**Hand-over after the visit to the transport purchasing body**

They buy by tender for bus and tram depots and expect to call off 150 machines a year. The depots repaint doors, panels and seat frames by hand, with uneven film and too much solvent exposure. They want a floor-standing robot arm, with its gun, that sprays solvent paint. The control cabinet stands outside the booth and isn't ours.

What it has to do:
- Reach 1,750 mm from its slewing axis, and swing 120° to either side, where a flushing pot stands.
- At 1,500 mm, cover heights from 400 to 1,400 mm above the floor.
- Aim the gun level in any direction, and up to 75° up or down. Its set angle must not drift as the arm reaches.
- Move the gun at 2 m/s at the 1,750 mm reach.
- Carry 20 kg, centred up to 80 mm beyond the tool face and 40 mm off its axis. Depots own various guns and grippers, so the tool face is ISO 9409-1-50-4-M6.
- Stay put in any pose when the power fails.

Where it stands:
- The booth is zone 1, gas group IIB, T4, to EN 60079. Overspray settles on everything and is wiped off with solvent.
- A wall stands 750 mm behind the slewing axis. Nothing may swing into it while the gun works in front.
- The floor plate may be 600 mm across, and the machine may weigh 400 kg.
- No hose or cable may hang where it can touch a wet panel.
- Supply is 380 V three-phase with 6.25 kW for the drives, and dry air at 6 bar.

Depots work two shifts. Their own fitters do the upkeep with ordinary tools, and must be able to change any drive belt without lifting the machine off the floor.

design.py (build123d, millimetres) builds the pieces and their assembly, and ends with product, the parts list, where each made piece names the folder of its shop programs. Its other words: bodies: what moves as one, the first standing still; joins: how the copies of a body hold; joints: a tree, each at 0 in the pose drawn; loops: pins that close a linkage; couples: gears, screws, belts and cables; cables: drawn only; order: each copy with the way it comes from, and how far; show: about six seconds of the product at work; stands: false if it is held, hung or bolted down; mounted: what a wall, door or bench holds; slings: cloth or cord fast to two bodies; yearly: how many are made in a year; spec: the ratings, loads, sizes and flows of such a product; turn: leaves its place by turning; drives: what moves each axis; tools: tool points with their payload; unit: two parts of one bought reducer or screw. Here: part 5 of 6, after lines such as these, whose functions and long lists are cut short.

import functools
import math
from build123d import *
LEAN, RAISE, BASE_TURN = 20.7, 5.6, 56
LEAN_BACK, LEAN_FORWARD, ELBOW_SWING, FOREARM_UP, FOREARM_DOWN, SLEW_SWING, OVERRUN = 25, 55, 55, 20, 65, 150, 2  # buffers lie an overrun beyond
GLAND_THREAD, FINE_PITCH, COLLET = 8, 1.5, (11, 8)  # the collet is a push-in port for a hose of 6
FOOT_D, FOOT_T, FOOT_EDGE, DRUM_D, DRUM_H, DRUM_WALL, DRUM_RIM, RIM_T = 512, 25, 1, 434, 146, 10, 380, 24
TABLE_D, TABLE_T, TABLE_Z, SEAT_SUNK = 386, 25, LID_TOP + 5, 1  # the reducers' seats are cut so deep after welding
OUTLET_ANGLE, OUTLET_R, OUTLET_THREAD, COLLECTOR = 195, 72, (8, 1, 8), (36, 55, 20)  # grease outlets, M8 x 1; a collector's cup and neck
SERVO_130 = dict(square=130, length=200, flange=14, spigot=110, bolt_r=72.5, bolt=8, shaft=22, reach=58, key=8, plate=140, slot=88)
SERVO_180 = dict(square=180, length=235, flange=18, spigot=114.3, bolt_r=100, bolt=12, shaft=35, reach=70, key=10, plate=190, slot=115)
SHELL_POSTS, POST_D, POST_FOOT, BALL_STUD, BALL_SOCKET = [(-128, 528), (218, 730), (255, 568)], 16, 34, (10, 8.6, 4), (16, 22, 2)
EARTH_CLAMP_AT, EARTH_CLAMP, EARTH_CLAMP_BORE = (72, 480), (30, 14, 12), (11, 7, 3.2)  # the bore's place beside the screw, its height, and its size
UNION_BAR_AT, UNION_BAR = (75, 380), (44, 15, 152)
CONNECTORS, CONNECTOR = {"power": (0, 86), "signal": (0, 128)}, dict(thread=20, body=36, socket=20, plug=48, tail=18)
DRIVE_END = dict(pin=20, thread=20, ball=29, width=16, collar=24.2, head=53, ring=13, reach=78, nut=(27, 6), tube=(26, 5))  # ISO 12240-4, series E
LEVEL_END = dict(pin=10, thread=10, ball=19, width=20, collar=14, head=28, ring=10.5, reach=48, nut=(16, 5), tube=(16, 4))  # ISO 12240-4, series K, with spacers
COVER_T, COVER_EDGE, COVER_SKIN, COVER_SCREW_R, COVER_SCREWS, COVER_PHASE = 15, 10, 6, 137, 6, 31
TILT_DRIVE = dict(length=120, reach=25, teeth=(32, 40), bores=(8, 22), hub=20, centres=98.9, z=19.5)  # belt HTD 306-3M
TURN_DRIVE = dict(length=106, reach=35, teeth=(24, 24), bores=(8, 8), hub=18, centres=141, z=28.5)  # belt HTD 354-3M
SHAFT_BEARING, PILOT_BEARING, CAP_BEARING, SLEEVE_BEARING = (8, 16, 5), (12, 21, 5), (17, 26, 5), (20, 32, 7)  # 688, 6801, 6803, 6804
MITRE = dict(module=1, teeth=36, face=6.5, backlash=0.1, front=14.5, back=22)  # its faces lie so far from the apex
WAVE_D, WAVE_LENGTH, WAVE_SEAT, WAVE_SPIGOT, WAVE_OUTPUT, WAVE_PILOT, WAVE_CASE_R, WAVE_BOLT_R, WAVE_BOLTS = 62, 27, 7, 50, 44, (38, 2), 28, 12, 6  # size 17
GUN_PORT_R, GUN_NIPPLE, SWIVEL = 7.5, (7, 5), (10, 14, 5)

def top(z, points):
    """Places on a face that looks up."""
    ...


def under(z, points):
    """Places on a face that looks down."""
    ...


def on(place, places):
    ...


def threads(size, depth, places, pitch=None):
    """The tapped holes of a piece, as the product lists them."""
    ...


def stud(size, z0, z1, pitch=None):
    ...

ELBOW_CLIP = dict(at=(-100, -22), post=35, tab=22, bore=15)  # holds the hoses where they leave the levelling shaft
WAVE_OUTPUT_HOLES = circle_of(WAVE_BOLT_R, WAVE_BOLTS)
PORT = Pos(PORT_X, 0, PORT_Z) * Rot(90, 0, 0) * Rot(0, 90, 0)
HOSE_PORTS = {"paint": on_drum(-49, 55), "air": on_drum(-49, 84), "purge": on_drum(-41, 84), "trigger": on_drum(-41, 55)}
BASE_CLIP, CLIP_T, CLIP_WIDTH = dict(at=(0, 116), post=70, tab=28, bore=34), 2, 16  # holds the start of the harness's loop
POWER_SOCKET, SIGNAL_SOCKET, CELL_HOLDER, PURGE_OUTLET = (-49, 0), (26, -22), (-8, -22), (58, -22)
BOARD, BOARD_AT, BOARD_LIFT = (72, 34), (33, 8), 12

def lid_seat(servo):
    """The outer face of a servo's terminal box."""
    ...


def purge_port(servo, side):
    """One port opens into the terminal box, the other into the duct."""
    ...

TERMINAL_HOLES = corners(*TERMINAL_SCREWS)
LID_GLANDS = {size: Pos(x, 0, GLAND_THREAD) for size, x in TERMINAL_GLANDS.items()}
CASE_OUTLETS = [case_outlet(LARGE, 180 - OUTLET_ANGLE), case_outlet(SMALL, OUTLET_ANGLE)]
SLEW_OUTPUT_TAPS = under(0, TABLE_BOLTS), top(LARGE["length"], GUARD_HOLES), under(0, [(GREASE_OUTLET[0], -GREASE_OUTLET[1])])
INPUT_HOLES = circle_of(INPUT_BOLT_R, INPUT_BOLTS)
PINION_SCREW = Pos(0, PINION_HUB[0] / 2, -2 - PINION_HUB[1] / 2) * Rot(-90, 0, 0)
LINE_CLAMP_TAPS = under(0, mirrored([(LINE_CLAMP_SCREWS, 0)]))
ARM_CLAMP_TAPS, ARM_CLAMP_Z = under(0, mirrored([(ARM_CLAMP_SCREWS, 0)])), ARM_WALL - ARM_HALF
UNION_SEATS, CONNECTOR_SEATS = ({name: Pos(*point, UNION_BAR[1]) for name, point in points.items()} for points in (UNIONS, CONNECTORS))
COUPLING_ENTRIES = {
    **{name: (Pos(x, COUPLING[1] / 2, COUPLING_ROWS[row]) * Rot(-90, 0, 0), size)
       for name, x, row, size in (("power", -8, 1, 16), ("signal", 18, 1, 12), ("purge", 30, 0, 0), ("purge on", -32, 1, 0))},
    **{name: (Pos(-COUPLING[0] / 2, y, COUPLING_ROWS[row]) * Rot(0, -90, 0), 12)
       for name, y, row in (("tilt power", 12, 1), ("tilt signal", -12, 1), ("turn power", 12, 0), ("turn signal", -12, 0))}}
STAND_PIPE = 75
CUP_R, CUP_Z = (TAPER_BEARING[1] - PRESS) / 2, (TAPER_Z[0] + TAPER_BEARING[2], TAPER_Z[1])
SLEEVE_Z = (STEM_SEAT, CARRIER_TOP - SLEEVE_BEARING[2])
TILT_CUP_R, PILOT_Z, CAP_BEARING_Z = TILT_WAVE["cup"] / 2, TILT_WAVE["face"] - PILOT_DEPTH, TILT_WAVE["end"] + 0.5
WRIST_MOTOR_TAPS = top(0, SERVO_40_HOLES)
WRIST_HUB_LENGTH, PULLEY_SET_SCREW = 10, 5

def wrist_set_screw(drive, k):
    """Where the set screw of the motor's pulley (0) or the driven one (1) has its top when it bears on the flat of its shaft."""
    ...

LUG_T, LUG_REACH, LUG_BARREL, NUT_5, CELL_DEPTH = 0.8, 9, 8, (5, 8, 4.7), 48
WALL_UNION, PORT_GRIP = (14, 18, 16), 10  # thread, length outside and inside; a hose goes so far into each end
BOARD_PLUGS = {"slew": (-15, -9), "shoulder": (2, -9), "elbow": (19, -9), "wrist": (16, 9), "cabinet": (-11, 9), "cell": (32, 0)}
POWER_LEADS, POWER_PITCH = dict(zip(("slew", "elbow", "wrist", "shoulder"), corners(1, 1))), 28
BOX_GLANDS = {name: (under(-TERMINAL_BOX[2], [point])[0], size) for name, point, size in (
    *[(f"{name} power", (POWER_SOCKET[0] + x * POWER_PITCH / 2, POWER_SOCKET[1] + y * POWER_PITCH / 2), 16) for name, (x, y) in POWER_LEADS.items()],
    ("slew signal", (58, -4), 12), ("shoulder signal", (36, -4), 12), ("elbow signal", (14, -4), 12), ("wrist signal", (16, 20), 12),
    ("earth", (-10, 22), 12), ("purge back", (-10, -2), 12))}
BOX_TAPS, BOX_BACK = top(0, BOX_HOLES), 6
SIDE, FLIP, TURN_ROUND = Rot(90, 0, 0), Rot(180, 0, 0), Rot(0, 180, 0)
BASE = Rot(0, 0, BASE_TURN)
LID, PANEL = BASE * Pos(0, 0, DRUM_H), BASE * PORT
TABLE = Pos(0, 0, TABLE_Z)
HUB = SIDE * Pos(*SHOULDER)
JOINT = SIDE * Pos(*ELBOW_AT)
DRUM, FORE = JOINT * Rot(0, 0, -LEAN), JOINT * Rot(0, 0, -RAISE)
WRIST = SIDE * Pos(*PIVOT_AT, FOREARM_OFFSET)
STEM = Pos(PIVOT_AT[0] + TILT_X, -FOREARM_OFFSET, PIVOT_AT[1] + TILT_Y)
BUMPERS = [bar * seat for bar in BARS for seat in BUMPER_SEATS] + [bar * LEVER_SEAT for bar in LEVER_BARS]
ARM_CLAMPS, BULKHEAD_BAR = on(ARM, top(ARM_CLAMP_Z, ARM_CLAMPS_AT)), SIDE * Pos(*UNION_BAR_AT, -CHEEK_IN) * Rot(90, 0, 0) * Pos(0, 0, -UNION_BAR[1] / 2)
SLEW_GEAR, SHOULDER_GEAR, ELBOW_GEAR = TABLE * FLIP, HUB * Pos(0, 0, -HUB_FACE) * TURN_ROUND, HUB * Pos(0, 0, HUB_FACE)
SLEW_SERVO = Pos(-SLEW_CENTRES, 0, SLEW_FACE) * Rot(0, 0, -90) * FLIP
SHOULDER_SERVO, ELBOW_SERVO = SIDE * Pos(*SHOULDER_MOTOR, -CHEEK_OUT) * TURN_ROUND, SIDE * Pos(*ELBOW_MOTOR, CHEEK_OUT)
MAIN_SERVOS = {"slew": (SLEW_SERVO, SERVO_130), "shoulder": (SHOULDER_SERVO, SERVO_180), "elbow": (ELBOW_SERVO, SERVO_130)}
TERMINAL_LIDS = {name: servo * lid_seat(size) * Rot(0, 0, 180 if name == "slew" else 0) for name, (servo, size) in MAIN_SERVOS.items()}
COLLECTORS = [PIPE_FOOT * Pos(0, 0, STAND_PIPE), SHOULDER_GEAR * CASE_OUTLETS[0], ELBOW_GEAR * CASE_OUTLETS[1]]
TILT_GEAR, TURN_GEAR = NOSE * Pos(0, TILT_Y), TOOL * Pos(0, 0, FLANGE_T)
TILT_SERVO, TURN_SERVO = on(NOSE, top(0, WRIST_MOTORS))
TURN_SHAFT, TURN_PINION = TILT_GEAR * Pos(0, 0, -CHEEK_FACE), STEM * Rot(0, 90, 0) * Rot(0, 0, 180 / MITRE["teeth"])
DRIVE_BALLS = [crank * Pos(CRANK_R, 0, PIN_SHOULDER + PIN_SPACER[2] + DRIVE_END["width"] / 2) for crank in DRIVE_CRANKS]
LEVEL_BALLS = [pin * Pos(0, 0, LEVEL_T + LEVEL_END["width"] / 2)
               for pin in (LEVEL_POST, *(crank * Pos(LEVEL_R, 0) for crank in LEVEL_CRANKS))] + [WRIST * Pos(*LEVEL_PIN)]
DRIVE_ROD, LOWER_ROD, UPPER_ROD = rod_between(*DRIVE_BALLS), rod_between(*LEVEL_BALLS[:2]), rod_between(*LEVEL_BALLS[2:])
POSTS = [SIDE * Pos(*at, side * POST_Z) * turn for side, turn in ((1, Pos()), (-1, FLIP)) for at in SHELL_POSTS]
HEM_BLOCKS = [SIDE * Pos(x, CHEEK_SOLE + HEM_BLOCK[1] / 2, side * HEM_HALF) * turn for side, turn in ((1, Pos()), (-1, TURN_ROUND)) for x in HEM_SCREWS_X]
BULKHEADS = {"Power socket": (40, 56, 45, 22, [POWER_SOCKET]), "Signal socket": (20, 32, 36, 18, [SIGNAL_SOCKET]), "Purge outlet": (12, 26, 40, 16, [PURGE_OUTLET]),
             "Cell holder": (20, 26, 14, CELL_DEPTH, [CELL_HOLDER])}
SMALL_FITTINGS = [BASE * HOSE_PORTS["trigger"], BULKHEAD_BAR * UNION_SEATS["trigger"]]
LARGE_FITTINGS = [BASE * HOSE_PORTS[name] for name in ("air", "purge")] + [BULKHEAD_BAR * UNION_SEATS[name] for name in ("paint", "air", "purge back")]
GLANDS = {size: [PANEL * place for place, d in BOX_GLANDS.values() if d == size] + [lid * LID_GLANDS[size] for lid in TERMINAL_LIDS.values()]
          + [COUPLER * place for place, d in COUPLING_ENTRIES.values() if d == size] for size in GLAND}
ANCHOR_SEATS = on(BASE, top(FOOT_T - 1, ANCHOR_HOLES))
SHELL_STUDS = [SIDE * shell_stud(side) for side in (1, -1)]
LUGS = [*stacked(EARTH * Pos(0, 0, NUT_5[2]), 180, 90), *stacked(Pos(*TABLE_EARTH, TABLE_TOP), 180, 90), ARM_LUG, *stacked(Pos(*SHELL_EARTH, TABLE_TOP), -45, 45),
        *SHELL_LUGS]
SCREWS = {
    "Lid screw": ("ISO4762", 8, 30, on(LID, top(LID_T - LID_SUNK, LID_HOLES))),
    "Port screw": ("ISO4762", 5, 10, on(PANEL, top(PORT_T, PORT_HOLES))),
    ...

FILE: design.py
# ---------------------------------------------------------------- The product
WHITE, BLUE, BLACK = "#e6e6e8 paint", "#0a84e0 paint", "blackened steel"
A356, BAR_ALU = "aluminium A356", "aluminium 6061-T6"  # the foundry heat-treats its castings to T6
S235, S355, C45, CRMO = "mild steel S235", "structural steel S355", "steel C45", "alloy steel 42CrMo4"  # 42CrMo4 is bought quenched and tempered
ACROSS, ALONG, UPWARD = [0, 1, 0], [1, 0, 0], [0, 0, 1]
NEAR, FAR, AHEAD, BELOW = [0, -1, 0], [0, 1, 0], [-1, 0, 0], [0, 0, -1]
UP_ARM, OUT_ARM = Vector(math.sin(math.radians(LEAN)), 0, math.cos(math.radians(LEAN))), Vector(-math.cos(math.radians(RAISE)), 0,
    math.sin(math.radians(RAISE)))
SLEW_RATIO, ARM_RATIO, WAVE_RATIO = 119, 101, 100


def at(place, x=0, y=0, z=0):
    return [round(v, 3) for v in (place * Pos(x, y, z)).position]


def made(name, material, finish, **more):
    return {name: {"folder": name.lower().replace(" ", "_"), "material": material, "finish": finish, **more}}


def bought(name, finish="steel", material="steel", **more):
    return {"bought": name, "finish": finish, "material": material, **more}


def unit(name, parts, finish="steel", **taps):
    """The parts of one bought unit, each with its grams."""
    return {part: bought(name, finish if k == 0 else "steel", grams=grams, **({"threads": taps[part.split()[-1]]} if part.split()[-1] in taps else {}))
            for k, (part, grams) in enumerate(parts.items())}


def some(name, *numbers):
    """Copies by their numbers, or from the first number to the last of a pair in brackets; without any, all screws of that name."""
    spans = [n if isinstance(n, tuple) else (n, n) for n in numbers] or [(1, len(SCREWS[name][3]))]
    return [f"{name}-{k}" for first, last in spans for k in range(first, last + 1)]


def one(*names):
    return [f"{name}-1" for name in names]


def fine_thread(male, d, z0, z1):
    return [{"male": male, "d": d, "pitch": 1.5 if d > 12 else 1, "from": [0, 0, z0], "to": [0, 0, z1]}]


def gland_taps(entries, depth):
    return [tap for place, size in entries if size for tap in threads(size, depth, [place], FINE_PITCH)]


def outlet_tap(*places):
    return threads(OUTLET_THREAD[0], OUTLET_THREAD[2] + 2, places, OUTLET_THREAD[1])


def lid_taps(servo):
    return {str(servo["square"]): threads(4, 9, on(lid_seat(servo), top(0, TERMINAL_HOLES)))}


INPUT_TAPS = threads(5, 13, top(0, INPUT_HOLES))
WAVE_TAPS = threads(4, 11, under(WAVE_PILOT[1], WAVE_OUTPUT_HOLES))
PINION_TAP = threads(6, 15, [PINION_SCREW])
OUTLET_STUD = stud(OUTLET_THREAD[0], 0, -OUTLET_THREAD[2], OUTLET_THREAD[1])
PIECES = {
    **made("Base", "cast iron", BLUE), **made("Base lid", S355, BLUE), **made("Connector plate", "stainless steel 304", "stainless steel"),
    **made("Battery board", "FR4", "green plastic"),
    **made("Guard tube", "acetal (POM)", "black plastic"), **made("Turntable", S355, BLUE), **made("Shoulder cheek", S355, BLUE),
    **made("Elbow cheek", S355, BLUE), **made("Motor shelf", S355, BLUE), **made("Stop bar", S355, BLUE), **made("Lever bar", S355, BLUE),
    **made("Slew lug", S355, BLUE), **made("Stop lever", S355, BLACK), **made("Stop block", S355, BLACK), **made("Hem block", BAR_ALU, "aluminium"),
    **made("Motor plate 130", S355, "zinc steel"), **made("Motor plate 180", S355, "zinc steel"),
    **made("Left shell", "ABS", WHITE), **made("Right shell", "ABS", WHITE), **made("Shell post", BAR_ALU, "aluminium"), **made("Front panel", S235, WHITE),
    **made("Rear panel", S235, WHITE),
    **made("Guide rail", "acetal (POM)", "black plastic"), **made("Lower arm", A356, WHITE), **made("Forearm", A356, WHITE),
    **made("Elbow cover", BAR_ALU, WHITE),
    **made("Crank hub", C45, BLACK), **made("Drive crank", CRMO, BLACK), **made("Elbow shaft", CRMO, BLACK), **made("Bearing housing", BAR_ALU, "aluminium"),
    **made("Level shaft", "case-hardening steel 16MnCr5", "steel"), **made("Level liner", "acetal (POM)", "black plastic"), **made("Union bar", BAR_ALU, "aluminium"),
    **made("Level crank", S355, BLACK), **made("Level post", S355, BLACK), **made("Drive rod", S355, "zinc steel"),
    **made("Lower level rod", S355, "zinc steel"), **made("Upper level rod", S355, "zinc steel"),
    **made("Pivot pin", C45, WHITE), **made("Pivot bush", C45, WHITE), **made("Pivot spacer", C45, BLACK), **made("Wrist housing", A356, WHITE),
    **made("Front cheek", BAR_ALU, WHITE), **made("Front cover", A356, WHITE), **made("Rear cover", A356, WHITE),
    **made("Tilt cap", BAR_ALU, "aluminium"), **made("Tilt input shaft", C45, "steel"), **made("Turn shaft", C45, "steel"), **made("Turn sleeve", C45, "steel"),
    **made("Turn carrier", BAR_ALU, "aluminium"), **made("Turn liner", "acetal (POM)", "black plastic"), **made("Hose guide", "PA12", "black plastic"),
    **made("Stem", BAR_ALU, WHITE), **made("Tool flange", "stainless steel 303", "stainless steel"),
    **made("Gun clamp", BAR_ALU, "aluminium"), **made("Gun block", BAR_ALU, "aluminium"),
    **unit("AC servo motor 130 mm, 1.5 kW, 3000 rpm, 4.8 N m, with 10 N m brake, absolute encoder and thermistor, sealed and air-purged",
           {"Servo 130": 8600, "Servo 130 rotor": 400}, "black paint", **lid_taps(SERVO_130)),
    **unit("AC servo motor 180 mm, 3 kW, 2000 rpm, 14.3 N m, with 25 N m brake, absolute encoder and thermistor, sealed and air-purged",
           {"Servo 180": 21500, "Servo 180 rotor": 1000}, "black paint", **lid_taps(SERVO_180)),
    "Terminal lid": bought("lid 60 x 50 for the terminal box of a servo motor, with gasket, tapped M16 and M12", "black paint", "aluminium",
                           threads=gland_taps([(place, size) for size, place in LID_GLANDS.items()], GLAND_THREAD)),
    **unit("AC servo motor 40 mm, 230 V, 150 W, 3000 rpm, 0.48 N m, with 0.6 N m brake and absolute encoder, sealed and air-purged, with potted leads",
           {"Tilt servo": 790, "Tilt servo rotor": 20}, "black paint", servo=threads(4, 8, WRIST_MOTOR_TAPS)),
    **unit("AC servo motor 40 mm, 230 V, 100 W, 3000 rpm, 0.32 N m, with 0.32 N m brake and absolute encoder, sealed and air-purged, with potted leads",
           {"Turn servo": 620, "Turn servo rotor": 25}, "black paint", servo=threads(4, 8, WRIST_MOTOR_TAPS)),
    **unit(f"hollow cycloidal reducer {SLEW_RATIO}:1, 1225 N m, with angular-contact main bearings and lip seals",
           {"Slew reducer case": 6200, "Slew reducer output": 8000, "Slew reducer input": 2200},
           output=threads(10, 20, SLEW_OUTPUT_TAPS[0]) + threads(5, 13, SLEW_OUTPUT_TAPS[1]) + outlet_tap(*SLEW_OUTPUT_TAPS[2]), input=INPUT_TAPS),
    **unit(f"hollow cycloidal reducer {ARM_RATIO}:1, 1225 N m, with angular-contact main bearings and lip seals",
           {"Shoulder reducer case": 6200, "Shoulder reducer output": 7400, "Shoulder reducer input": 1500}, case=outlet_tap(CASE_OUTLETS[0]), input=INPUT_TAPS),
    **unit(f"hollow cycloidal reducer {ARM_RATIO}:1, 600 N m, with angular-contact main bearings and lip seals",
           {"Elbow reducer case": 3400, "Elbow reducer output": 4000, "Elbow reducer input": 1400}, case=outlet_tap(CASE_OUTLETS[1]), input=INPUT_TAPS),
    **unit(f"strain wave reducer size 20, {WAVE_RATIO}:1, component set with short cup, 34 N m, 57 at peak",
           {"Tilt reducer case": 75, "Tilt flexspline": 45, "Tilt wave generator": 70}),
    **unit(f"hollow strain wave reducer size 17, {WAVE_RATIO}:1, flat, with sealed crossed-roller bearing",
           {"Turn reducer case": 220, "Turn flexspline": 205, "Turn wave generator": 40}, flexspline=WAVE_TAPS),
    **unit("tapered roller bearing 32916, 80 x 110 x 20", {"Elbow bearing cup": 200, "Elbow bearing cone": 360}),
    **unit("separable cylindrical roller bearing NU 2916, 80 x 110 x 19", {"Support bearing outer ring": 350, "Support bearing inner ring": 180}),
    "Support seal": bought("radial shaft seal DIN 3760 A, 80 x 100 x 7", "black rubber", "rubber NBR"),
    "Support circlip": bought("flat-wire retaining clip for a bore, SB 110, 2.5 thick", BLACK, "spring steel", flexible=True),
    "Grease ring": bought("Nilos ring for a tapered roller bearing 32916", "zinc steel"),
    "Needle bearing": bought("sealed drawn-cup needle roller bearing HK4016-2RS, 40 x 47 x 16", grams=37),
    "Thrust washer": bought("plastic thrust washer 40 x 58 x 1", "#d8c890 plastic", "acetal (POM)"),
    **unit("ball bearing 61808-2RS, 40 x 52 x 7", {"Trunnion bearing outer ring": 20, "Trunnion bearing inner ring": 14}),
    **unit("ball bearing 61809-2RS, 45 x 58 x 7", {"Rear bearing outer ring": 24, "Rear bearing inner ring": 16}),
    # All ball bearings have two seals
    **{f"{name} bearing {ring} ring": {"bought": f"BEARING {number}"} for ring in ("outer", "inner")
       for name, number in (("Pivot", 6902), ("Pilot", 6801), ("Cap", 6803), ("Shaft", 688), ("Sleeve", 6804))},
    **{name: bought(f"hardened mitre gear, module 1, 36 teeth, bore {bore}") for name, bore in (("Turn pinion", SHAFT_BEARING[0]), ("Turn gear", SLEEVE_BEARING[0]))},

    **unit("rod end 20 with M20 x 1.5 shank, maintenance-free, ISO 12240-4 series E", {"Drive rod end": 280, "Drive rod ball": 40},
           end=stud(DRIVE_END["thread"], DRIVE_END["head"] / 2 + 2, DRIVE_END["reach"])),
    **unit("rod end M10 with two spacers, maintenance-free, ISO 12240-4 series K", {"Level rod end": 50, "Level rod ball": 20},
           end=stud(10, LEVEL_END["head"] / 2 + 2, LEVEL_END["reach"])),
    "Drive pin washer": bought("large washer ISO 7093, 8.4 x 24 x 2"), "Drive pin spacer": bought("hardened chamfered washer EN 14399-6, 21 x 37 x 4"),
    "Preload shim": bought("shim DIN 988, 80 x 100, picked from 0.4 to 0.8 thick to preload the elbow bearings"),
    "Drive rod nut": bought("narrow lock nut DIN 80705, M20 x 1.5", "zinc steel", threads=fine_thread(False, DRIVE_END["thread"], 0, DRIVE_END["nut"][1])),
    "Level rod nut": {"bought": "ISO4035 M10"},
    "Motor pulley 22": bought("flanged timing pulley 32-8M-20, bore 22 with keyway", "aluminium", "aluminium", threads=PINION_TAP),
    "Motor pulley 35": bought("flanged timing pulley 32-8M-20, bore 35 with keyway", "aluminium", "aluminium", threads=PINION_TAP),
    "Reducer pulley": bought("timing pulley HTD 48-8M-20, bore 56 with six screw holes", "aluminium", "aluminium"),
    **{name: bought(f"{'flanged ' * (1 - k)}timing pulley HTD {drive['teeth'][k]}-3M-6, bore {drive['bores'][k]}", "aluminium", "aluminium",
                    threads=threads(3, PULLEY_SET_SCREW, [wrist_set_screw(drive, k)]))
       for name, drive, k in (("Tilt drive pulley", TILT_DRIVE, 0), ("Tilt reducer pulley", TILT_DRIVE, 1), ("Turn drive pulley", TURN_DRIVE, 0),
                              ("Turn shaft pulley", TURN_DRIVE, 1))},
    # Shoulder and elbow each have two belts side by side; one alone carries the brake's full torque
    **{name: bought(f"antistatic toothed belt HTD {size}", "black rubber", "rubber")
       for name, size in (("Slew belt", "640-8M-20"), ("Shoulder belt", "880-8M-12"), ("Elbow belt", "800-8M-12"), ("Tilt belt", "306-3M-6"),
                          ("Turn belt", "354-3M-6"))},
    "Crank key": bought("low parallel key DIN 6885-3, 8 x 5 x 10"),
    "Lid dowel": {"bought": "ISO2338 8x28"}, "Crank dowel": {"bought": "ISO2338 8x20"}, "Lever dowel": {"bought": "ISO2338 8x40"},
    "Cheek dowel": {"bought": "ISO2338 4x16"},
    "Wrist rod pin": bought("hardened dowel with an M6 thread to pull it, ISO 8735, 10 x 80"),
    **{f"{name} locating pin": bought(f"hardened diamond locating pin {size}")
       for name, size in (("Lid", "8 x 28"), ("Cheek", "4 x 16"), ("Block", "4 x 16"), ("Flange", "6 x 14"))},
    "Earth nut": {"bought": "ISO4032 M5"}, "Earth terminal": bought("crimp ring terminal M5, 4 mm2", "nickel", "copper"),
    "Earth washer": bought("serrated lock washer DIN 6798 A, 5.3", "stainless steel", "stainless steel 304"),
    "Tension washer": {"bought": "ISO7089 M8"}, "Cover washer": bought("heavy washer DIN 7349, 8.4 x 21 x 4", BLACK),
    "Anchor washer": {"bought": "ISO7089 M16", "finish": BLACK}, "Anchor bolt": bought("socket-head floor anchor bolt M16, class 8.8", BLACK),
    "Slew buffer": bought("cellular polyurethane buffer pad 58 x 40 x 14", "#d8a020 plastic", "rubber"),
    "Shoulder bumper": bought("polyurethane buffer 40 x 30 on an M10 stud, 90 Shore A", "#d8a020 plastic", "rubber", threads=stud(10, 0, -11)),
    "Elbow bumper": bought("solid polyurethane buffer pad 34 x 40 x 19, 90 Shore A", "#d8a020 plastic", "rubber"),
    "Ball stud": bought("ball stud 10 with M6 shank", "zinc steel", threads=stud(6, BALL_STUD[2], BALL_STUD[2] + 10)),
    "Ball socket": bought("rubber snap socket for a ball of 10, for a hole of 16", "black rubber", "rubber NBR"),
    "Face seal": bought("V-ring seal VA-130", "black rubber", "rubber NBR"), "Access plug": bought("blanking plug 40", "#e6e6e8 plastic", "LDPE"),
    "Front bellows": bought("pleated slot cover of coated fabric, faced with slats, 164 wide, 520 open", "#8f909a plastic", "fabric", grams=260),
    "Rear bellows": bought("pleated slot cover of coated fabric, faced with slats, 164 wide, 440 open", "#8f909a plastic", "fabric", grams=210),
    "Cover cord": bought("elastic cord 3 mm, knotted into a loop", "#e6e6e8 plastic", "rubber"),
    "Power socket": bought("flameproof keyed socket Ex db IIB T4, M40, 26 poles, 630 V 16 A, with locking ring", "nickel", "brass", grams=520,
                           threads=fine_thread(True, 40, -1, -16)),
    "Signal socket": bought("flameproof keyed socket Ex db IIB T4, M20, 12 poles, shielded, with locking ring", "nickel", "brass", grams=130,
                            threads=fine_thread(True, 20, -1, -14)),
    **unit("flameproof keyed connector Ex db IIB T4, M20, 12 poles, 250 V 10 A, shielded, with locking ring", {"Arm connector": 130, "Arm plug": 170}, "nickel",
           connector=fine_thread(True, CONNECTOR["thread"], 0, -UNION_BAR[1])),
    **{f"{name} gland": bought(f"cable gland Ex eb, M{size} x 1.5, IP68, with strain relief", "nickel", "brass", grams=grams, threads=stud(size, 0, -GLAND_THREAD, FINE_PITCH))
       for name, size, grams in (("Small", 12, 14), ("Large", 16, 24))},
    **{f"{size} fitting": bought(f"push-in wall union M14 x 1.5 with FKM seals for a hose of {hose}", "stainless steel", "stainless steel 316", grams=25,
                                 threads=fine_thread(True, 14, -1, -14)) for size, hose in (("Small", 4), ("Large", 6))},
    **{f"{size} swivel": bought(f"swivelling push-in fitting M6 with FKM seals for a hose of {hose}", "stainless steel", "stainless steel 316", grams=5,
                                threads=stud(6, 0, -SWIVEL[2])) for size, hose in (("Small", 4), ("Large", 6))},
    "Paint valve": bought("lockable three-way ball valve with M14 x 1.5 wall thread and PTFE seats, for hoses of 6, draining its outlet side when shut",
                          "stainless steel", "stainless steel 316", grams=190, threads=fine_thread(True, 14, -1, -14)),
    "Purge outlet": bought("purge outlet valve M12 x 1, opening at 20 mbar, with Ex i switches for pressure and for a flow of 12 l/min", "nickel", "brass", grams=110,
                           threads=fine_thread(True, 12, -1, -14)),
    "Terminal box": bought("die-cast box IP66, 160 x 76 x 70, with gasket, tapped for ten cable glands", "grey paint", "aluminium", grams=520,
                           threads=threads(4, 11, BOX_TAPS) + gland_taps(BOX_GLANDS.values(), BOX_BACK)),
    "Cell holder": bought("panel battery holder M20 with screw cap and a primary AA cell of 3.6 V, 2.6 Ah", "black plastic", "PA6", grams=35,
                          threads=fine_thread(True, 20, -1, -14)),
    **{f"{name} clamp post": bought(f"hexagon spacer M6 x {size['post']}, male and female", "zinc steel",
                                    threads=stud(6, 0, 8) + threads(6, 12, under(-size["post"], [(0, 0)])))
       for name, size in (("Base", BASE_CLIP), ("Elbow", ELBOW_CLIP))},
    **{f"{name} cable clamp": bought(f"rubber-lined cable clamp DIN 3016, {size['bore']} x {CLIP_WIDTH}", "black rubber")
       for name, size in (("Base", BASE_CLIP), ("Elbow", ELBOW_CLIP))},
    "Line clamp": bought("rubber-lined block clamp 22 with two M6 inserts", "black plastic", "PA6", threads=threads(6, 11, LINE_CLAMP_TAPS)),
    "Earth clamp": bought("rubber-lined block clamp 3 with an M6 insert", "black plastic", "PA6", threads=threads(6, EARTH_CLAMP[2], under(0, [(0, 0)]))),
    "Arm clamp": bought("low rubber-lined block clamp 22 with two M5 inserts", "black plastic", "PA6", threads=threads(5, 11, ARM_CLAMP_TAPS)),
    "Line coupling": bought("junction box IP66 with 24 terminals for 250 V 10 A and two purge ports, tapped for six cable glands", "aluminium", "aluminium", grams=300,
                            threads=gland_taps(COUPLING_ENTRIES.values(), GLAND_THREAD)),
    **{f"{name} nut": bought(f"lock nut M{d}", "nickel", "brass", threads=fine_thread(False, d, 0, 5)) for name, (d, *_) in BULKHEADS.items()},
    "Board spacer": bought("hexagon spacer M3 x 12", "brass", "brass", threads=threads(3, BOARD_LIFT, top(BOARD_LIFT, [(0, 0)]))),
    "Purge regulator": bought("purge air regulator, 6 bar to 0.3 bar", "aluminium", "aluminium", grams=450),
    "Lubricator": bought("gas-driven automatic grease lubricator with three metered outlets", "#c8c8c0 plastic", "PA6", grams=400),
    "Grease collector": bought("grease relief valve M8 x 1, opening at 0.1 bar, with a vented cup of 50 ml", "#c8c8c0 plastic", "PA6", grams=40, threads=OUTLET_STUD),
    "Stand pipe": bought("grease pipe extension M8 x 1, 75 long", "zinc steel", threads=OUTLET_STUD + outlet_tap(Pos(0, 0, STAND_PIPE))),
    "Spray gun": bought("automatic air spray gun on its manifold, nozzle 1.4", "#0a78c8 paint", "aluminium", grams=700),
    "Air cap ring": bought("automatic air spray gun on its manifold, nozzle 1.4", "black plastic", "aluminium", grams=35),
    "Gun fitting": bought("automatic air spray gun on its manifold, nozzle 1.4", "brass", "brass", grams=8),
    **{name: {"bought": f"{standard} M{size}x{length}", "finish": WHITE if name == "Arm clamp screw" else BLACK}
       for name, (standard, size, length, _) in SCREWS.items()},
}

BODIES = {
    "base": one("Base"),
    "turret": one("Slew reducer output", "Guard tube", "Turntable", "Slew lug", "Shoulder cheek", "Elbow cheek", "Motor shelf", "Purge regulator", "Lubricator",
                  "Shoulder reducer case", "Elbow reducer case", "Motor plate 180", "Servo 180", "Slew belt", "Left shell", "Right shell", "Front panel",
                  "Rear panel", "Front bellows", "Rear bellows", "Level post", "Level rod ball", "Level pin", "Line clamp", "Earth clamp", "Union bar", "Stand pipe")
    + some("Earth terminal", 3, 4, (6, 9)) + some("Earth nut", 3, 4) + some("Small fitting", 2) + some("Large fitting", (3, 5))
    + some("Small gland", (7, 9)) + some("Large gland", (5, 7)) + some("Terminal lid", (1, 3)) + some("Grease collector", (1, 3))
    + some("Tension washer", (1, 12)) + some("Hem block", (1, len(HEM_BLOCKS))) + some("Shoulder bumper", (1, len(BUMPERS)))
    + [c for name in ("Stop bar", "Lever bar", "Motor plate 130", "Servo 130", "Guide rail", "Shoulder belt", "Elbow belt", "Earth screw", "Earth washer",
                      "Arm connector", "Arm plug") for c in some(name, 1, 2)]
    + [c for name in ("Shell post", "Ball stud", "Ball socket") for c in some(name, (1, len(POSTS)))]
    + [c for name in ("Guard screw", "Table screw", "Line clamp screw", "Service screw", "Motor screw M8", "Motor screw M12", "Tension screw", "Case screw",
                      "Post screw", "Panel screw", "Ear screw", "Rail screw", "Hem screw", "Terminal lid screw", "Shell earth screw") for c in some(name)],
    "lower arm": one("Lower arm", "Shoulder reducer output", "Support bearing outer ring", "Support seal", "Support circlip", "Bearing housing", "Cover cord")
    + ["Earth terminal-5", "Earth screw-3"] + some("Shoulder hub screw") + some("Housing screw") + some("Arm clamp screw") + some("Elbow stop screw", (1, 4))
    + [c for name in ("Elbow bearing cup", "Elbow bumper", "Stop block", "Access plug", "Arm clamp") for c in some(name, 1, 2)],
    "forearm": one("Forearm", "Elbow cover", "Elbow shaft", "Face seal", "Pivot pin", "Pivot bush", "Pivot spacer", "Pivot screw", "Preload shim", "Grease ring",
                   "Crank dowel", "Elbow clamp post", "Elbow cable clamp", "Line coupling") + some("Stop block", 3) + some("Elbow stop screw", 5, 6)
    + some("Small gland", (10, 14)) + some("Large gland", 8)
    + [f"{name}-2" for name in ("Drive crank", "Drive pin spacer", "Drive rod ball", "Drive pin washer", "Drive pin screw", "Clip screw")]
    + [c for name in ("Crank screw", "Forearm screw", "Cover screw", "Coupling screw") for c in some(name)] + some("Cover washer", (1, COVER_SCREWS))
    + [c for name in ("Elbow bearing cone", "Needle bearing", "Pivot bearing inner ring") for c in some(name, 1, 2)],
    "wrist": one("Wrist housing", "Wrist rod pin", "Front cheek", "Front cover", "Rear cover", "Tilt reducer case", "Tilt cap", "Tilt servo", "Turn servo", "Tilt belt",
                 "Turn belt", "Cheek dowel", "Cheek locating pin", "Trunnion bearing outer ring", "Rear bearing outer ring", "Cap bearing outer ring")
    + some("Level rod ball", 4) + some("Pivot bearing outer ring", 1, 2)
    + [c for name in ("Cheek screw", "Nose screw", "Heel screw", "Tilt case screw", "Wrist motor screw") for c in some(name)],
    "stem": one("Stem", "Tilt flexspline", "Turn carrier", "Turn reducer case", "Hose guide", "Guide screw", "Trunnion bearing inner ring", "Rear bearing inner ring",
                "Pilot bearing outer ring", "Shaft bearing outer ring") + some("Sleeve bearing outer ring", 1, 2) + some("Trunnion screw") + some("Turn case screw"),
    "gun": one("Turn flexspline", "Turn liner", "Tool flange", "Flange locating pin", "Gun clamp", "Gun block", "Block locating pin", "Small swivel", "Spray gun",
               "Air cap ring", "Gun fitting") + some("Large swivel", 1, 2)
    + [c for name in ("Flange screw", "Clamp screw", "Clamp set screw", "Gun set screw") for c in some(name)],
    "elbow crank": one("Elbow reducer output", "Crank hub", "Support bearing inner ring", "Stop lever", "Drive crank", "Lever dowel", "Drive pin spacer",
                       "Drive rod ball", "Drive pin washer", "Drive pin screw") + some("Face seal", 2) + some("Crank hub screw") + some("Lever screw"),
    "drive rod": one("Drive rod") + some("Drive rod end", 1, 2) + some("Drive rod nut", 1, 2),
    "lower level rod": one("Lower level rod") + some("Level rod end", 1, 2) + some("Level rod nut", 1, 2),
    "bell crank": one("Level shaft") + [c for name in ("Level crank", "Crank key", "Pinch screw", "Thrust washer", "Level liner")
                                        for c in some(name, 1, 2)] + some("Level rod ball", 2, 3) + some("Level pin", 2, 3),
    "upper level rod": one("Upper level rod") + some("Level rod end", 3, 4) + some("Level rod nut", 3, 4),
    "slew input": one("Slew reducer input", "Reducer pulley") + some("Pulley screw", (1, 6)),
    "shoulder input": one("Shoulder reducer input") + some("Reducer pulley", 2) + some("Pulley screw", (7, 12)),
    "elbow input": one("Elbow reducer input") + some("Reducer pulley", 3) + some("Pulley screw", (13, 18)),
    "slew rotor": one("Servo 130 rotor", "Motor pulley 22", "Pulley set screw"),
    "shoulder rotor": one("Servo 180 rotor", "Motor pulley 35") + some("Pulley set screw", 2),
    "elbow rotor": some("Servo 130 rotor", 2) + some("Motor pulley 22", 2) + some("Pulley set screw", 3),
    "tilt input": one("Tilt wave generator", "Tilt input shaft", "Tilt reducer pulley", "Pilot bearing inner ring", "Cap bearing inner ring")
    + some("Shaft bearing outer ring", 2) + some("Wrist set screw", 2),
    "tilt rotor": one("Tilt servo rotor", "Tilt drive pulley", "Wrist set screw"),
    "turn input": one("Turn wave generator", "Turn sleeve", "Turn gear") + some("Sleeve bearing inner ring", 1, 2),
    "turn shaft": one("Turn shaft", "Turn pinion", "Turn shaft pulley") + some("Shaft bearing inner ring", 1, 2) + some("Wrist set screw", 4),
    "turn rotor": one("Turn servo rotor", "Turn drive pulley") + some("Wrist set screw", 3),
}


def hinge(name, carrier_body, body, place, axis, **more):
    return {"name": name, "type": "hinge", "on": carrier_body, "moves": body, "at": at(place), "axis": axis, **more}


# The elbow's crank sets the forearm's angle to the floor, between the bumpers of its stop lever. As on every parallelogram arm, the controller also
# keeps the two arms within ELBOW_SWING of square to each other, and the elbow's own buffers back that up.
JOINTS = [
    hinge("slew", "base", "turret", TABLE, UPWARD, range=[-SLEW_SWING, SLEW_SWING]),
    hinge("shoulder", "turret", "lower arm", HUB, ACROSS, range=[-LEAN_FORWARD - LEAN, round(LEAN_BACK - LEAN, 1)]),
    hinge("elbow", "lower arm", "forearm", JOINT * Pos(0, 0, CUP_Z[0]), ACROSS),
    hinge("level", "forearm", "wrist", WRIST, ACROSS),
    hinge("tilt", "wrist", "stem", STEM, ALONG, range=[-90, 90]),
    hinge("turn", "stem", "gun", TURN_GEAR, UPWARD, range=[-180, 180]),
    hinge("elbow crank", "turret", "elbow crank", ELBOW_GEAR, ACROSS, range=[-FOREARM_DOWN - RAISE, FOREARM_UP - RAISE]),
    hinge("drive rod", "elbow crank", "drive rod", DRIVE_BALLS[0], ACROSS),
    hinge("lower level rod", "turret", "lower level rod", LEVEL_BALLS[0], ACROSS),
    hinge("bell crank", "forearm", "bell crank", JOINT * Pos(0, 0, CUP_Z[1]), ACROSS),
    hinge("upper level rod", "bell crank", "upper level rod", LEVEL_BALLS[2], ACROSS),
    hinge("slew input", "turret", "slew input", TABLE, UPWARD),
    hinge("shoulder input", "turret", "shoulder input", SHOULDER_GEAR * Pos(0, 0, 30), ACROSS),
    hinge("elbow input", "turret", "elbow input", ELBOW_GEAR * Pos(0, 0, 30), ACROSS),
    hinge("slew rotor", "turret", "slew rotor", SLEW_SERVO, UPWARD),
    hinge("shoulder rotor", "turret", "shoulder rotor", SHOULDER_SERVO, ACROSS),
    hinge("elbow rotor", "turret", "elbow rotor", ELBOW_SERVO, ACROSS),
    hinge("tilt input", "wrist", "tilt input", TILT_GEAR * Pos(0, 0, CAP_BEARING_Z), ALONG),
    hinge("tilt rotor", "wrist", "tilt rotor", TILT_SERVO, ALONG),
    hinge("turn input", "stem", "turn input", STEM * Pos(0, 0, SLEEVE_Z[1]), UPWARD),
    hinge("turn shaft", "stem", "turn shaft", TURN_SHAFT * Pos(0, 0, MITRE["back"]), ALONG),
    hinge("turn rotor", "wrist", "turn rotor", TURN_SERVO, ALONG),
]

JOINS = [
    *[[a, b, "weld"] for b in one("Shoulder cheek", "Elbow cheek")
      for a in one("Turntable", "Motor shelf") + some("Stop bar", 1, 2) + some("Lever bar", 1, 2)], ["Slew lug-1", "Turntable-1", "weld"],  # MAG fillets
    *[[c, "Base-1", "press"] for c in one("Lid dowel", "Lid locating pin")], *[[c, "Base lid-1", "glue"] for c in some("Slew buffer", 1, 2)],
    *[[c, shell, "glue"] for shell, posts, blocks in (("Left shell-1", (1, 3), (1, 2)), ("Right shell-1", (4, 6), (3, 4)))
      for c in some("Shell post", posts) + some("Hem block", blocks)],
    *[join for k in range(1, len(POSTS) + 1) for join in ([f"Ball socket-{k}", "Elbow cheek-1" if k <= len(SHELL_POSTS) else "Shoulder cheek-1", "press"],
                                                          [f"Ball stud-{k}", f"Ball socket-{k}", "snap"])],
    *[[f"{end} bellows-1", f"{end} panel-1", "glue"] for end in ("Front", "Rear")],  # self-adhesive hook-and-loop tabs
    *[[f"{end} bellows-1", "Cover cord-1", "sew"] for end in ("Front", "Rear")], ["Cover cord-1", "Lower arm-1", "tie"],
    *[[f"Elbow bumper-{k}", f"Stop block-{k}", "glue"] for k in (1, 2)],
    *[[c, b, "glue"] for b, ends in (("Drive rod-1", some("Drive rod end", 1, 2)), ("Lower level rod-1", some("Level rod end", 1, 2)),
                                     ("Upper level rod-1", some("Level rod end", 3, 4))) for c in ends],  # thread lock
    ["Support bearing inner ring-1", "Crank hub-1", "press"], ["Lever dowel-1", "Crank hub-1", "press"], ["Crank dowel-1", "Elbow shaft-1", "press"],
    *[[c, b, "press"] for a, b in (("Elbow bearing cup", "Bearing housing-1"), ("Elbow bearing cone", "Elbow shaft-1"),
                                   ("Needle bearing", "Elbow shaft-1"), ("Level liner", "Level shaft-1"), ("Pivot bearing outer ring", "Wrist housing-1"),
                                   ("Sleeve bearing outer ring", "Turn carrier-1"), ("Sleeve bearing inner ring", "Turn sleeve-1")) for c in some(a, 1, 2)],
    *[[c, "Level shaft-1", "clamp"] for c in some("Level crank", 1, 2)],
    *[[c, "Lower arm-1", "press"] for c in one("Support bearing outer ring", "Support seal")], ["Face seal-2", "Crank hub-1", "press"],
    *[[c, "Wrist housing-1", "press"] for c in one("Cheek dowel", "Cheek locating pin")], *[[c, "Lower arm-1", "snap"] for c in some("Access plug", 1, 2)],
    ["Face seal-1", "Elbow shaft-1", "press"], ["Flange locating pin-1", "Gun clamp-1", "press"], ["Block locating pin-1", "Gun block-1", "press"],
    ["Wrist rod pin-1", "Wrist housing-1", "press"],  # with retaining compound
    *[[*one(a, b), "press"] for a, b in (
        ("Trunnion bearing outer ring", "Front cheek"), ("Rear bearing outer ring", "Wrist housing"), ("Pilot bearing outer ring", "Stem"),
        ("Shaft bearing outer ring", "Stem"), ("Cap bearing outer ring", "Tilt cap"), ("Cap bearing inner ring", "Tilt input shaft"),
        ("Tilt wave generator", "Tilt input shaft"), ("Turn pinion", "Turn shaft"), ("Turn gear", "Turn sleeve"), ("Turn wave generator", "Turn sleeve"),
        ("Turn liner", "Turn flexspline"))], ["Shaft bearing outer ring-2", "Tilt input shaft-1", "press"],
]


def put(names, way=None, travel=0):
    names = [names] if isinstance(names, str) else names
    names = [n if n[0] == "@" or n.rpartition("-")[2].isdigit() else f"{n}-1" for n in names]
    return {"put": names, **({"from": [round(v, 4) for v in way], "travel": travel} if way is not None else {})}


def along(names, *moves):
    return {**put(names), "path": [[round(v, 2) for v in move] for move in moves if any(move)]}


def drive(name, *numbers, travel=400):
    """Screws that go in from the side that their heads face."""
    names = some(name, *numbers)
    return put(names, Plane(SCREWS[name][3][int(names[0].rpartition("-")[2]) - 1]).z_dir, travel)


def group(name, *steps):
    return {"group": name, "steps": list(steps)}


def rod_group(name, piece, kind, first, place):
    way = Plane(place).z_dir
    return group(name, put(piece), *[step for k, out in ((first, -way), (first + 1, way)) for step in (
        group(f"{name} end {k}", put([f"{kind} rod end-{k}", f"{kind} rod ball-{k}"]), put(f"{kind} rod nut-{k}", -out, 60)),
        put(f"@{name} end {k}", out, 60))])


def motor_group(name, place, plate, servo, bolts, pulley, set_screw):
    out = Plane(place).z_dir
    return group(name, put([servo, servo.replace("-", " rotor-")]), put(plate, out, 100), drive(*bolts), put(pulley, out, 100),
                 drive("Pulley set screw", set_screw, travel=200))


def bearing(name, k):
    return [f"{name} outer ring-{k}", f"{name} inner ring-{k}"]


def screw_in(name, places, first=1):
    """Copies that each go in along their own axis."""
    return [put(f"{name}-{k}", Plane(place).z_dir, 40) for k, place in enumerate(places, first)]


def shell_group(name, k, inward, posts, blocks):
    fittings, outward = (("Shell post", posts), ("Ball stud", posts), ("Hem block", blocks)), Plane(SHELL_STUDS[k - 1]).z_dir
    return group(name.lower(), put(name), *[put(some(piece, numbers), inward, 150) for piece, numbers in fittings], put(f"Earth washer-{k}", outward, 30),
                 drive("Shell earth screw", k), put(f"Earth terminal-{7 + k}", -outward, 30), put(f"Earth nut-{2 + k}", -outward, 30))


def terminal_lid(k, travel=12):
    """The lid with its glands, on to a servo that stands in the frame."""
    out = Plane(list(TERMINAL_LIDS.values())[k - 1]).z_dir
    return [group(f"terminal lid {k}", put(f"Terminal lid-{k}"), put([f"Small gland-{6 + k}", f"Large gland-{4 + k}"], out, 40)),
            along(f"@terminal lid {k}", out * travel, *LID_WAYS[k - 1]), along(some("Terminal lid screw", (4 * k - 3, 4 * k)), out * 30, *LID_WAYS[k - 1])]


def crank_group(k):
    return group(f"crank {k}", put(f"Drive crank-{k}"), put(f"Drive pin spacer-{k}", FAR, 40))


TO_ELBOW = Plane(FORE).y_dir
PORT_WAY, LID_WAYS = Plane(PANEL).z_dir, [[(500, 0, 0)], [(400, 0, 0)], [(0, 0, -44), (0, -300, 0)]]
# Machine screws go in with thread lock, but for those of the earth wire.
# The roller bearings come apart: each ring is pressed home by itself, with the anvil under its own shaft or housing, and no force passes the rollers.
ORDER = [
    put("Base"), put(one("Lid dowel", "Lid locating pin"), UPWARD, 50), *screw_in("Small fitting", SMALL_FITTINGS[:1]), *screw_in("Large fitting", LARGE_FITTINGS[:2]),
    *screw_in("Paint valve", [BASE * HOSE_PORTS["paint"]]),
    group("connector panel", put("Connector plate"), put(one(*BULKHEADS), PORT_WAY, 60), put([f"{name} nut-1" for name in BULKHEADS], -PORT_WAY, 60),
          put(some("Board spacer", (1, 4)), -PORT_WAY, 60), drive("Board screw", (1, 4)),
          put("Battery board", -PORT_WAY, 60), drive("Board screw", (5, 8)), drive("Earth stud"),
          *[put(name, -PORT_WAY, 60) for name in ("Earth nut", "Earth terminal", "Earth terminal-2", "Earth nut-2")],
          put("Terminal box", -PORT_WAY, 80), drive("Box screw"), put(some("Small gland", (1, 6)) + some("Large gland", (1, 4)), -PORT_WAY, 40)),
    put("@connector panel", PORT_WAY, 200), drive("Port screw"),
    group("slew gear", put("Base lid"), put(one("Slew reducer case", "Slew reducer output", "Slew reducer input"), BELOW, 120), drive("Slew case screw"),
          put("Guard tube", BELOW, 160), drive("Guard screw"),
          put("Base clamp post", BELOW, 60), put("Base cable clamp", BELOW, 60), drive("Clip screw", 1), put(some("Slew buffer", 1, 2), UPWARD, 100)),
    put("@slew gear", UPWARD, 150), drive("Lid screw"),
    group("frame", put("Turntable"), put("Slew lug", BELOW, 50), put("Shoulder cheek", UPWARD, 50), put(some("Stop bar", 1, 2) + some("Lever bar", 1, 2), NEAR, 320),
          put("Motor shelf", AHEAD, 300), put("Elbow cheek", UPWARD, 700), *screw_in("Shoulder bumper", BUMPERS),
          put(some("Ball socket", (1, 3)), NEAR, 40), put(some("Ball socket", (4, 6)), FAR, 40)),
    put("@frame", UPWARD, 100), along(some("Table screw"), (0, 0, 90), (500, 0, 0)), along("Reducer pulley", (0, 0, 80), (500, 0, 0)),
    along(some("Pulley screw", (1, 6)), (0, 0, 50), (500, 0, 0)),
    put("Lubricator", NEAR, 100), drive("Service screw", 3, 4), *[along(f"Earth terminal-{k}", (0, 0, 20), (300, 0, 0)) for k in (3, 4, 6, 7)],
    along(some("Earth screw", 1, 2), (0, 0, 100), (400, 0, 0)),
    motor_group("slew motor", SLEW_SERVO, "Motor plate 130-1", "Servo 130-1", ("Motor screw M8", (1, 4)), "Motor pulley 22-1", 1),
    along("@slew motor", (0, 0, 55), (-400, 0, 0)), put(some("Tension washer", 1, 2), UPWARD, 700), drive("Tension screw", 1, 2, travel=700),
    along(some("Tension washer", 3, 4), (0, 0, 40), (500, 0, 0)), along(some("Tension screw", 3, 4), (0, 0, 60), (500, 0, 0)),
    {**put("Slew belt"), "in_place": "wound"}, *terminal_lid(1), along("Stand pipe", (0, 0, 45), (500, 0, 0)), along("Grease collector", (0, 0, 12), (500, 0, 0)),
    along("Purge regulator", (0, 0, 10), (300, 0, 0)), along(some("Service screw", 1, 2), (0, 0, 100), (400, 0, 0)), along("Line clamp", (0, -20, 0), (400, 0, 0)),
    group("union bar", put("Union bar"), put(some("Small fitting", 2) + some("Large fitting", (3, 5)), BELOW, 40),
          *[put([f"Arm connector-{k}", f"Arm plug-{k}"], BELOW, 60) for k in (1, 2)]), along("@union bar", (0, -5, 0), (0, 0, 40), (400, 0, 0)),
    drive("Line clamp screw", (1, 4)), along("Earth clamp", (0, 10, 0), (400, 0, 0)), drive("Line clamp screw", 5),
    group("lower arm", put("Lower arm"), put(some("Stop block", 1, 2), NEAR, 60), drive("Elbow stop screw", (1, 4)), put(some("Elbow bumper", 1, 2), NEAR, 60),
          put("Earth terminal-5", NEAR, 40), drive("Earth screw", 3),
          *[along(f"Arm clamp-{k}", (0, -10, 0), UP_ARM * -1150) for k in (2, 1)], drive("Arm clamp screw"),
          put("Support seal", NEAR, 60), put("Support bearing outer ring", NEAR, 60), put("Support circlip", NEAR, 40),
          group("elbow linkage", rod_group("drive rod", "Drive rod", "Drive", 1, DRIVE_ROD), put("@drive rod"), crank_group(1), put("@crank 1", NEAR, 60),
                put("Drive pin washer", FAR, 80), drive("Drive pin screw", 1)),
          along("@elbow linkage", Vector(UP_ARM.Z, 0, -UP_ARM.X) * -12, UP_ARM * -1150),
          group("lower levelling", rod_group("lower rod", "Lower level rod", "Level", 1, LOWER_ROD), put("@lower rod"), put("Level post", NEAR, 60),
                drive("Level pin", 1)), put("@lower levelling", -UP_ARM, 1150),
          put("Stop lever", -UP_ARM, 250),
          group("crank hub", put("Crank hub"), put("Support bearing inner ring", FAR, 60), put("Face seal-2", FAR, 100), put("Lever dowel", FAR, 60)),
          put("@crank hub", NEAR, 120), drive("Lever screw"),
          group("elbow cartridge", put("Bearing housing"), put("Elbow bearing cup-1", NEAR, 60), put("Elbow bearing cup-2", FAR, 60),
                group("elbow shaft", put("Elbow shaft"), put("Needle bearing-1", FAR, 40), put("Needle bearing-2", NEAR, 40), put("Elbow bearing cone-1", FAR, 60),
                      put("Face seal", FAR, 100), put("Crank dowel", FAR, 40)), put("@elbow shaft", NEAR, 100), put("Elbow bearing cone-2", FAR, 60),
                put("Grease ring", FAR, 60), put("Preload shim", FAR, 60), crank_group(2), put("@crank 2", FAR, 60), drive("Crank screw"),
                group("level shaft", put("Level shaft"), put("Crank key", FAR, 40), put("Level crank", FAR, 40), drive("Pinch screw", 1), put("Level liner", FAR, 80),
                      put("Thrust washer", NEAR, 150)), put("@level shaft", FAR, 150)),
          put("@elbow cartridge", NEAR, 150), drive("Housing screw"), put("Drive pin washer-2", FAR, 120), drive("Drive pin screw", 2), drive("Level pin", 2),
          put(some("Access plug", 1, 2), FAR, 40)),
    put("@lower arm", UPWARD, 500),
    put(one("Shoulder reducer case", "Shoulder reducer output", "Shoulder reducer input"), FAR, 250), drive("Case screw", (1, 12)), drive("Shoulder hub screw"),
    put(one("Elbow reducer case", "Elbow reducer output", "Elbow reducer input"), NEAR, 250), drive("Case screw", (13, 24)), drive("Crank hub screw"),
    drive("Post screw"), *screw_in("Grease collector", COLLECTORS[1:], 2),
    put("Reducer pulley-2", FAR, 150), drive("Pulley screw", (7, 12)), put("Reducer pulley-3", NEAR, 150), drive("Pulley screw", (13, 18)),
    motor_group("shoulder motor", SHOULDER_SERVO, "Motor plate 180-1", "Servo 180-1", ("Motor screw M12",), "Motor pulley 35-1", 2),
    put("@shoulder motor", FAR, 450), put(some("Tension washer", (5, 8)), FAR, 200), drive("Tension screw", (5, 8)),
    *[{**put(name), "in_place": "wound"} for name in some("Shoulder belt", 1, 2)], *terminal_lid(2),
    motor_group("elbow motor", ELBOW_SERVO, "Motor plate 130-2", "Servo 130-2", ("Motor screw M8", (5, 8)), "Motor pulley 22-2", 3),
    put("@elbow motor", NEAR, 450), put(some("Tension washer", (9, 12)), NEAR, 200), drive("Tension screw", (9, 12)),
    *[{**put(name), "in_place": "wound"} for name in some("Elbow belt", 1, 2)], *terminal_lid(3),
    group("forearm", put("Forearm"), put("Stop block-3", FAR, 40), drive("Elbow stop screw", 5, 6)), put("@forearm", NEAR, 250), drive("Forearm screw"),
    put("Thrust washer-2", NEAR, 200), put("Crank key-2", NEAR, 200), put("Level crank-2", NEAR, 200),
    along("Pinch screw-2", Plane(SCREWS["Pinch screw"][3][1]).z_dir * 50, (0, -200, 0)), put("Level liner-2", NEAR, 200),
    rod_group("upper rod", "Upper level rod", "Level", 3, UPPER_ROD), put("@upper rod", OUT_ARM, 1200), drive("Level pin", 3),
    group("wrist", put("Wrist housing"), put(bearing("Pivot bearing", 1), NEAR, 40), put("Pivot spacer", FAR, 100), put(bearing("Pivot bearing", 2), FAR, 40),
          put(bearing("Rear bearing", 1), AHEAD, 120), put(one("Cheek dowel", "Cheek locating pin"), AHEAD, 40),
          group("stem", put("Stem"),
                group("turn shaft", put("Turn shaft"), put("Turn pinion", ALONG, 40), put(bearing("Shaft bearing", 1), AHEAD, 80)), put("@turn shaft", ALONG, 150),
                group("turn gear", put("Turn carrier"), put(bearing("Sleeve bearing", 1), BELOW, 40), put(bearing("Sleeve bearing", 2), UPWARD, 40),
                      put("Turn sleeve", UPWARD, 60), put("Turn gear", UPWARD, 40), put(one("Turn reducer case", "Turn flexspline", "Turn wave generator"), BELOW, 40),
                      put("Turn liner", UPWARD, 80)),
                put("@turn gear", BELOW, 100), drive("Turn case screw"), put("Tool flange", BELOW, 50), drive("Flange screw"),
                put("Hose guide", ALONG, 80), drive("Guide screw"), put(bearing("Pilot bearing", 1), AHEAD, 80)),
          put("@stem", AHEAD, 120),
          group("cheek", put("Front cheek"), put(bearing("Trunnion bearing", 1), ALONG, 40), put(one("Tilt servo", "Tilt servo rotor"), ALONG, 60),
                put(one("Turn servo", "Turn servo rotor"), ALONG, 160), drive("Wrist motor screw")),
          put("@cheek", AHEAD, 160), drive("Cheek screw"), put("Tilt flexspline", AHEAD, 60), drive("Trunnion screw"), put("Tilt reducer case", AHEAD, 60),
          group("tilt input", put("Tilt cap"), put(bearing("Cap bearing", 1), ALONG, 40), put("Tilt input shaft", AHEAD, 60), put("Tilt wave generator", ALONG, 40)),
          put("@tilt input", AHEAD, 60), drive("Tilt case screw"), put(bearing("Shaft bearing", 2), AHEAD, 40),
          put(one("Tilt drive pulley", "Tilt reducer pulley"), AHEAD, 50), drive("Wrist set screw", 1, 2), {**put("Tilt belt"), "in_place": "wound"},
          put(one("Turn drive pulley", "Turn shaft pulley"), AHEAD, 50), drive("Wrist set screw", 3, 4), {**put("Turn belt"), "in_place": "wound"},
          put("Front cover", AHEAD, 60), drive("Nose screw"), put("Rear cover", ALONG, 120), drive("Heel screw")),
    put("@wrist", OUT_ARM, 200), put("Wrist rod pin", FAR, 400), put("Pivot pin", NEAR, 200), put("Pivot bush", FAR, 400), drive("Pivot screw"),
    put("Elbow clamp post", NEAR, 200), put("Elbow cable clamp", NEAR, 200), drive("Clip screw", 2),
    along("Line coupling", (0, -8.5, 0), TO_ELBOW * 18, (0, -200, 0)), drive("Coupling screw"),
    *[along(name, Plane(place).z_dir * 10, TO_ELBOW * 42 * (place in GLANDS[12][10:]), (0, -200, 0))
      for name, place in zip(some("Large gland", 8) + some("Small gland", (10, 14))[::-1], GLANDS[16][7:] + GLANDS[12][9:][::-1])], put("Elbow cover", NEAR, 200),
    put(some("Cover washer", (1, COVER_SCREWS)), NEAR, 200), drive("Cover screw"),
    put("Front panel", AHEAD, 300), put("Rear panel", ALONG, 300), drive("Ear screw", 1, 2), drive("Ear screw", 3, 4),
    drive("Panel screw", travel=60),
    put(some("Guide rail", 1, 2), UPWARD, 420), drive("Rail screw", (1, 4)), drive("Rail screw", (5, 8)),
    shell_group("Left shell", 1, FAR, (1, 3), (1, 2)), put("@left shell", NEAR, 300),
    shell_group("Right shell", 2, NEAR, (4, 6), (3, 4)), put("@right shell", FAR, 300),
    drive("Hem screw", travel=60),
    {**put("Front bellows"), "in_place": "threaded"}, {**put("Rear bellows"), "in_place": "threaded"}, {**put("Cover cord"), "in_place": "tied"},
    group("gun clamp", put("Gun clamp"), put("Flange locating pin", UPWARD, 40)), put("@gun clamp", BELOW, 100), drive("Clamp screw"),
    group("gun block", put("Gun block"), put(one("Block locating pin", "Small swivel") + some("Large swivel", 1, 2), UPWARD, 40)), put("@gun block", BELOW, 100),
    drive("Clamp set screw", 1), drive("Clamp set screw", 2), put(one("Spray gun", "Air cap ring", "Gun fitting"), BELOW, 100), drive("Gun set screw"),
    *[along(f"Anchor {part}-{k}", (0, 0, 70), (seat.position.X, seat.position.Y, 0)) for k, seat in enumerate(ANCHOR_SEATS, 1) for part in ("washer", "bolt")],
]


# ---------------------------------------------------------------- Harness
def run(d, finish, *stops):
    """A cable from stop to stop, each a body and a point, with bends of a little over three diameters unless the stop names a radius."""
    points = [Vector(stop[1]) for stop in stops]
    ways = [(b - a).normalized() for a, b in zip(points, points[1:])]
    route = [(stops[0][0], points[0], ways[0])]
    for (body, _, *radius), point, before, after in zip(stops[1:], points[1:], ways, ways[1:]):
        reach = max([3.2 * d, *radius]) * math.tan(math.radians(before.get_angle(after)) / 2)
        route += [(body, point - before * reach, before),
                  (body, point + after * reach, after)] if reach > 1.5 else [(body, point, (before + after).normalized())]
    route.append((stops[-1][0], points[-1], ways[-1]))
    return {"d": d, "finish": finish, "through": [[body, [round(v, 2) for v in point], [round(v, 4) for v in way]] for body, point, way in route]}


def fixed(body, place, *points):
    return [(body, at(place, *point)) for point in points]


def into(body, place, clear, depth):
    """Straight into a gland or a port, from so far in front of it."""
    return fixed(body, place, (0, 0, clear), (0, 0, -depth))


def turret(*points):
    return [("turret", point) for point in points]


# Where each line lies in the bundle that rises through the slew axis
RISER = {"slew power": (-9, 6), "slew signal": (-12, -3), "elbow power": (-1.9, -11.7), "elbow signal": (-9.5, -8.8), "shoulder power": (7.1, 9.6),
         "shoulder signal": (0.2, 13.9), "wrist power": (8.1, 0), "wrist signal": (4.4, -6.7), "paint": (-0.1, 5.7), "air": (-0.1, -0.4), "trigger": (-4.5, 11.8),
         "purge": (9.9, -9.5), "purge back": (-5.9, -2.3), "earth": (13.7, -3.4)}
HIGH_START, LOOP_START, LOOP_HALF, LOOP_BEND = 100, 84, BASE_CLIP["at"][1] + BASE_CLIP["tab"], 50
LOOP_Z = DRUM_H - BASE_CLIP["post"] - CLIP_T - BASE_CLIP["bore"] / 2
SOCKET_BACK, LEAD_PITCH = {name: -size[3] for name, size in BULKHEADS.items()}, 16


def from_board(name):
    return BOARD_AT[0] - BOARD_PLUGS[name][0], BOARD_AT[1] + BOARD_PLUGS[name][1], -BOARD_LIFT - 1.6


def lug_tip(k, reach=0):
    return at(LUGS[k], LUG_REACH, 0, LUG_BARREL + reach)


TERMINALS = {**{f"{name} power": (POWER_SOCKET[0] + x * LEAD_PITCH / 2, POWER_SOCKET[1] + y * LEAD_PITCH / 2, SOCKET_BACK["Power socket"])
                for name, (x, y) in POWER_LEADS.items()},
             **{f"{name} signal": from_board(name) for name in POWER_LEADS}, "earth": at(PANEL.inverse(), *lug_tip(1))}


def out_of_box(name):
    """From a terminal in the box through its gland."""
    place, lead = PORT * BOX_GLANDS[name][0], []
    if name in TERMINALS:
        x, y, z = TERMINALS[name]
        lead = fixed("base", PANEL, (x, y, z), (x, y, z - 8))
    return place, lead + fixed("base", BASE * place, (0, 0, -GLAND_THREAD - 6 * bool(lead)))

def riser(name, high):
    """From the terminal box or a wall fitting through the clamp, in a free loop round the base and up the slew axis: the slew's twist spreads over 0.9 m."""
    if name in BOX_GLANDS:
        start, lead = out_of_box(name)
    else:
        start = HOSE_PORTS[name] * Pos(0, 0, PORT_GRIP - WALL_UNION[2])
        lead = fixed("base", BASE * start, (0, 0, 0))
    aside, ahead, _ = at(BASE.inverse(), *RISER[name])
    way, level, side = Plane(start).z_dir, LOOP_Z - ahead, LOOP_HALF + aside
    turns_at = HIGH_START if name in ("earth", "wrist signal") else LOOP_START + aside  # these two leave the box beside the reducer
    joins = start.position + way * (turns_at - start.position.X) / way.X
    loop = [(LOOP_START + aside, side), (-side, side), (-side, -side), (aside, -side)]
    return [*lead, *fixed("base", BASE, joins), *[("base", at(BASE, x, y, level), LOOP_BEND + aside) for x, y in loop],
            ("base", (*RISER[name], level), 45 + ahead), *turret((*RISER[name], TABLE_Z), (*RISER[name], high))]


def in_box(start, end, depth):
    """A lead from one terminal on the connector plate to another."""
    return fixed("base", PANEL, start, (*start[:2], -depth), (*end[:2], -depth), end)


def to_servo(name, size, clear):
    return into("turret", TERMINAL_LIDS[name] * LID_GLANDS[size], clear, GLAND_THREAD)


def to_port(name, side, clear):
    servo, size = MAIN_SERVOS[name]
    return into("turret", servo * purge_port(size, side), clear, -0.5)


def to_bar(name, clear):
    """From below into a plug or a union of the bar."""
    if name in CONNECTORS:
        return into("turret", BULKHEAD_BAR * CONNECTOR_SEATS[name] * Pos(0, 0, CONNECTOR["socket"] + CONNECTOR["plug"]), clear, 0)
    return into("turret", BULKHEAD_BAR * UNION_SEATS[name] * Pos(0, 0, WALL_UNION[1]), clear, PORT_GRIP)


def from_bar(name, clear):
    if name in CONNECTORS:
        return into("turret", BULKHEAD_BAR * CONNECTOR_SEATS[name] * Pos(0, 0, -UNION_BAR[1] - CONNECTOR["tail"]) * FLIP, clear, 0)[::-1]
    return into("turret", BULKHEAD_BAR * UNION_SEATS[name] * Pos(0, 0, -WALL_UNION[2]) * FLIP, clear, PORT_GRIP)[::-1]
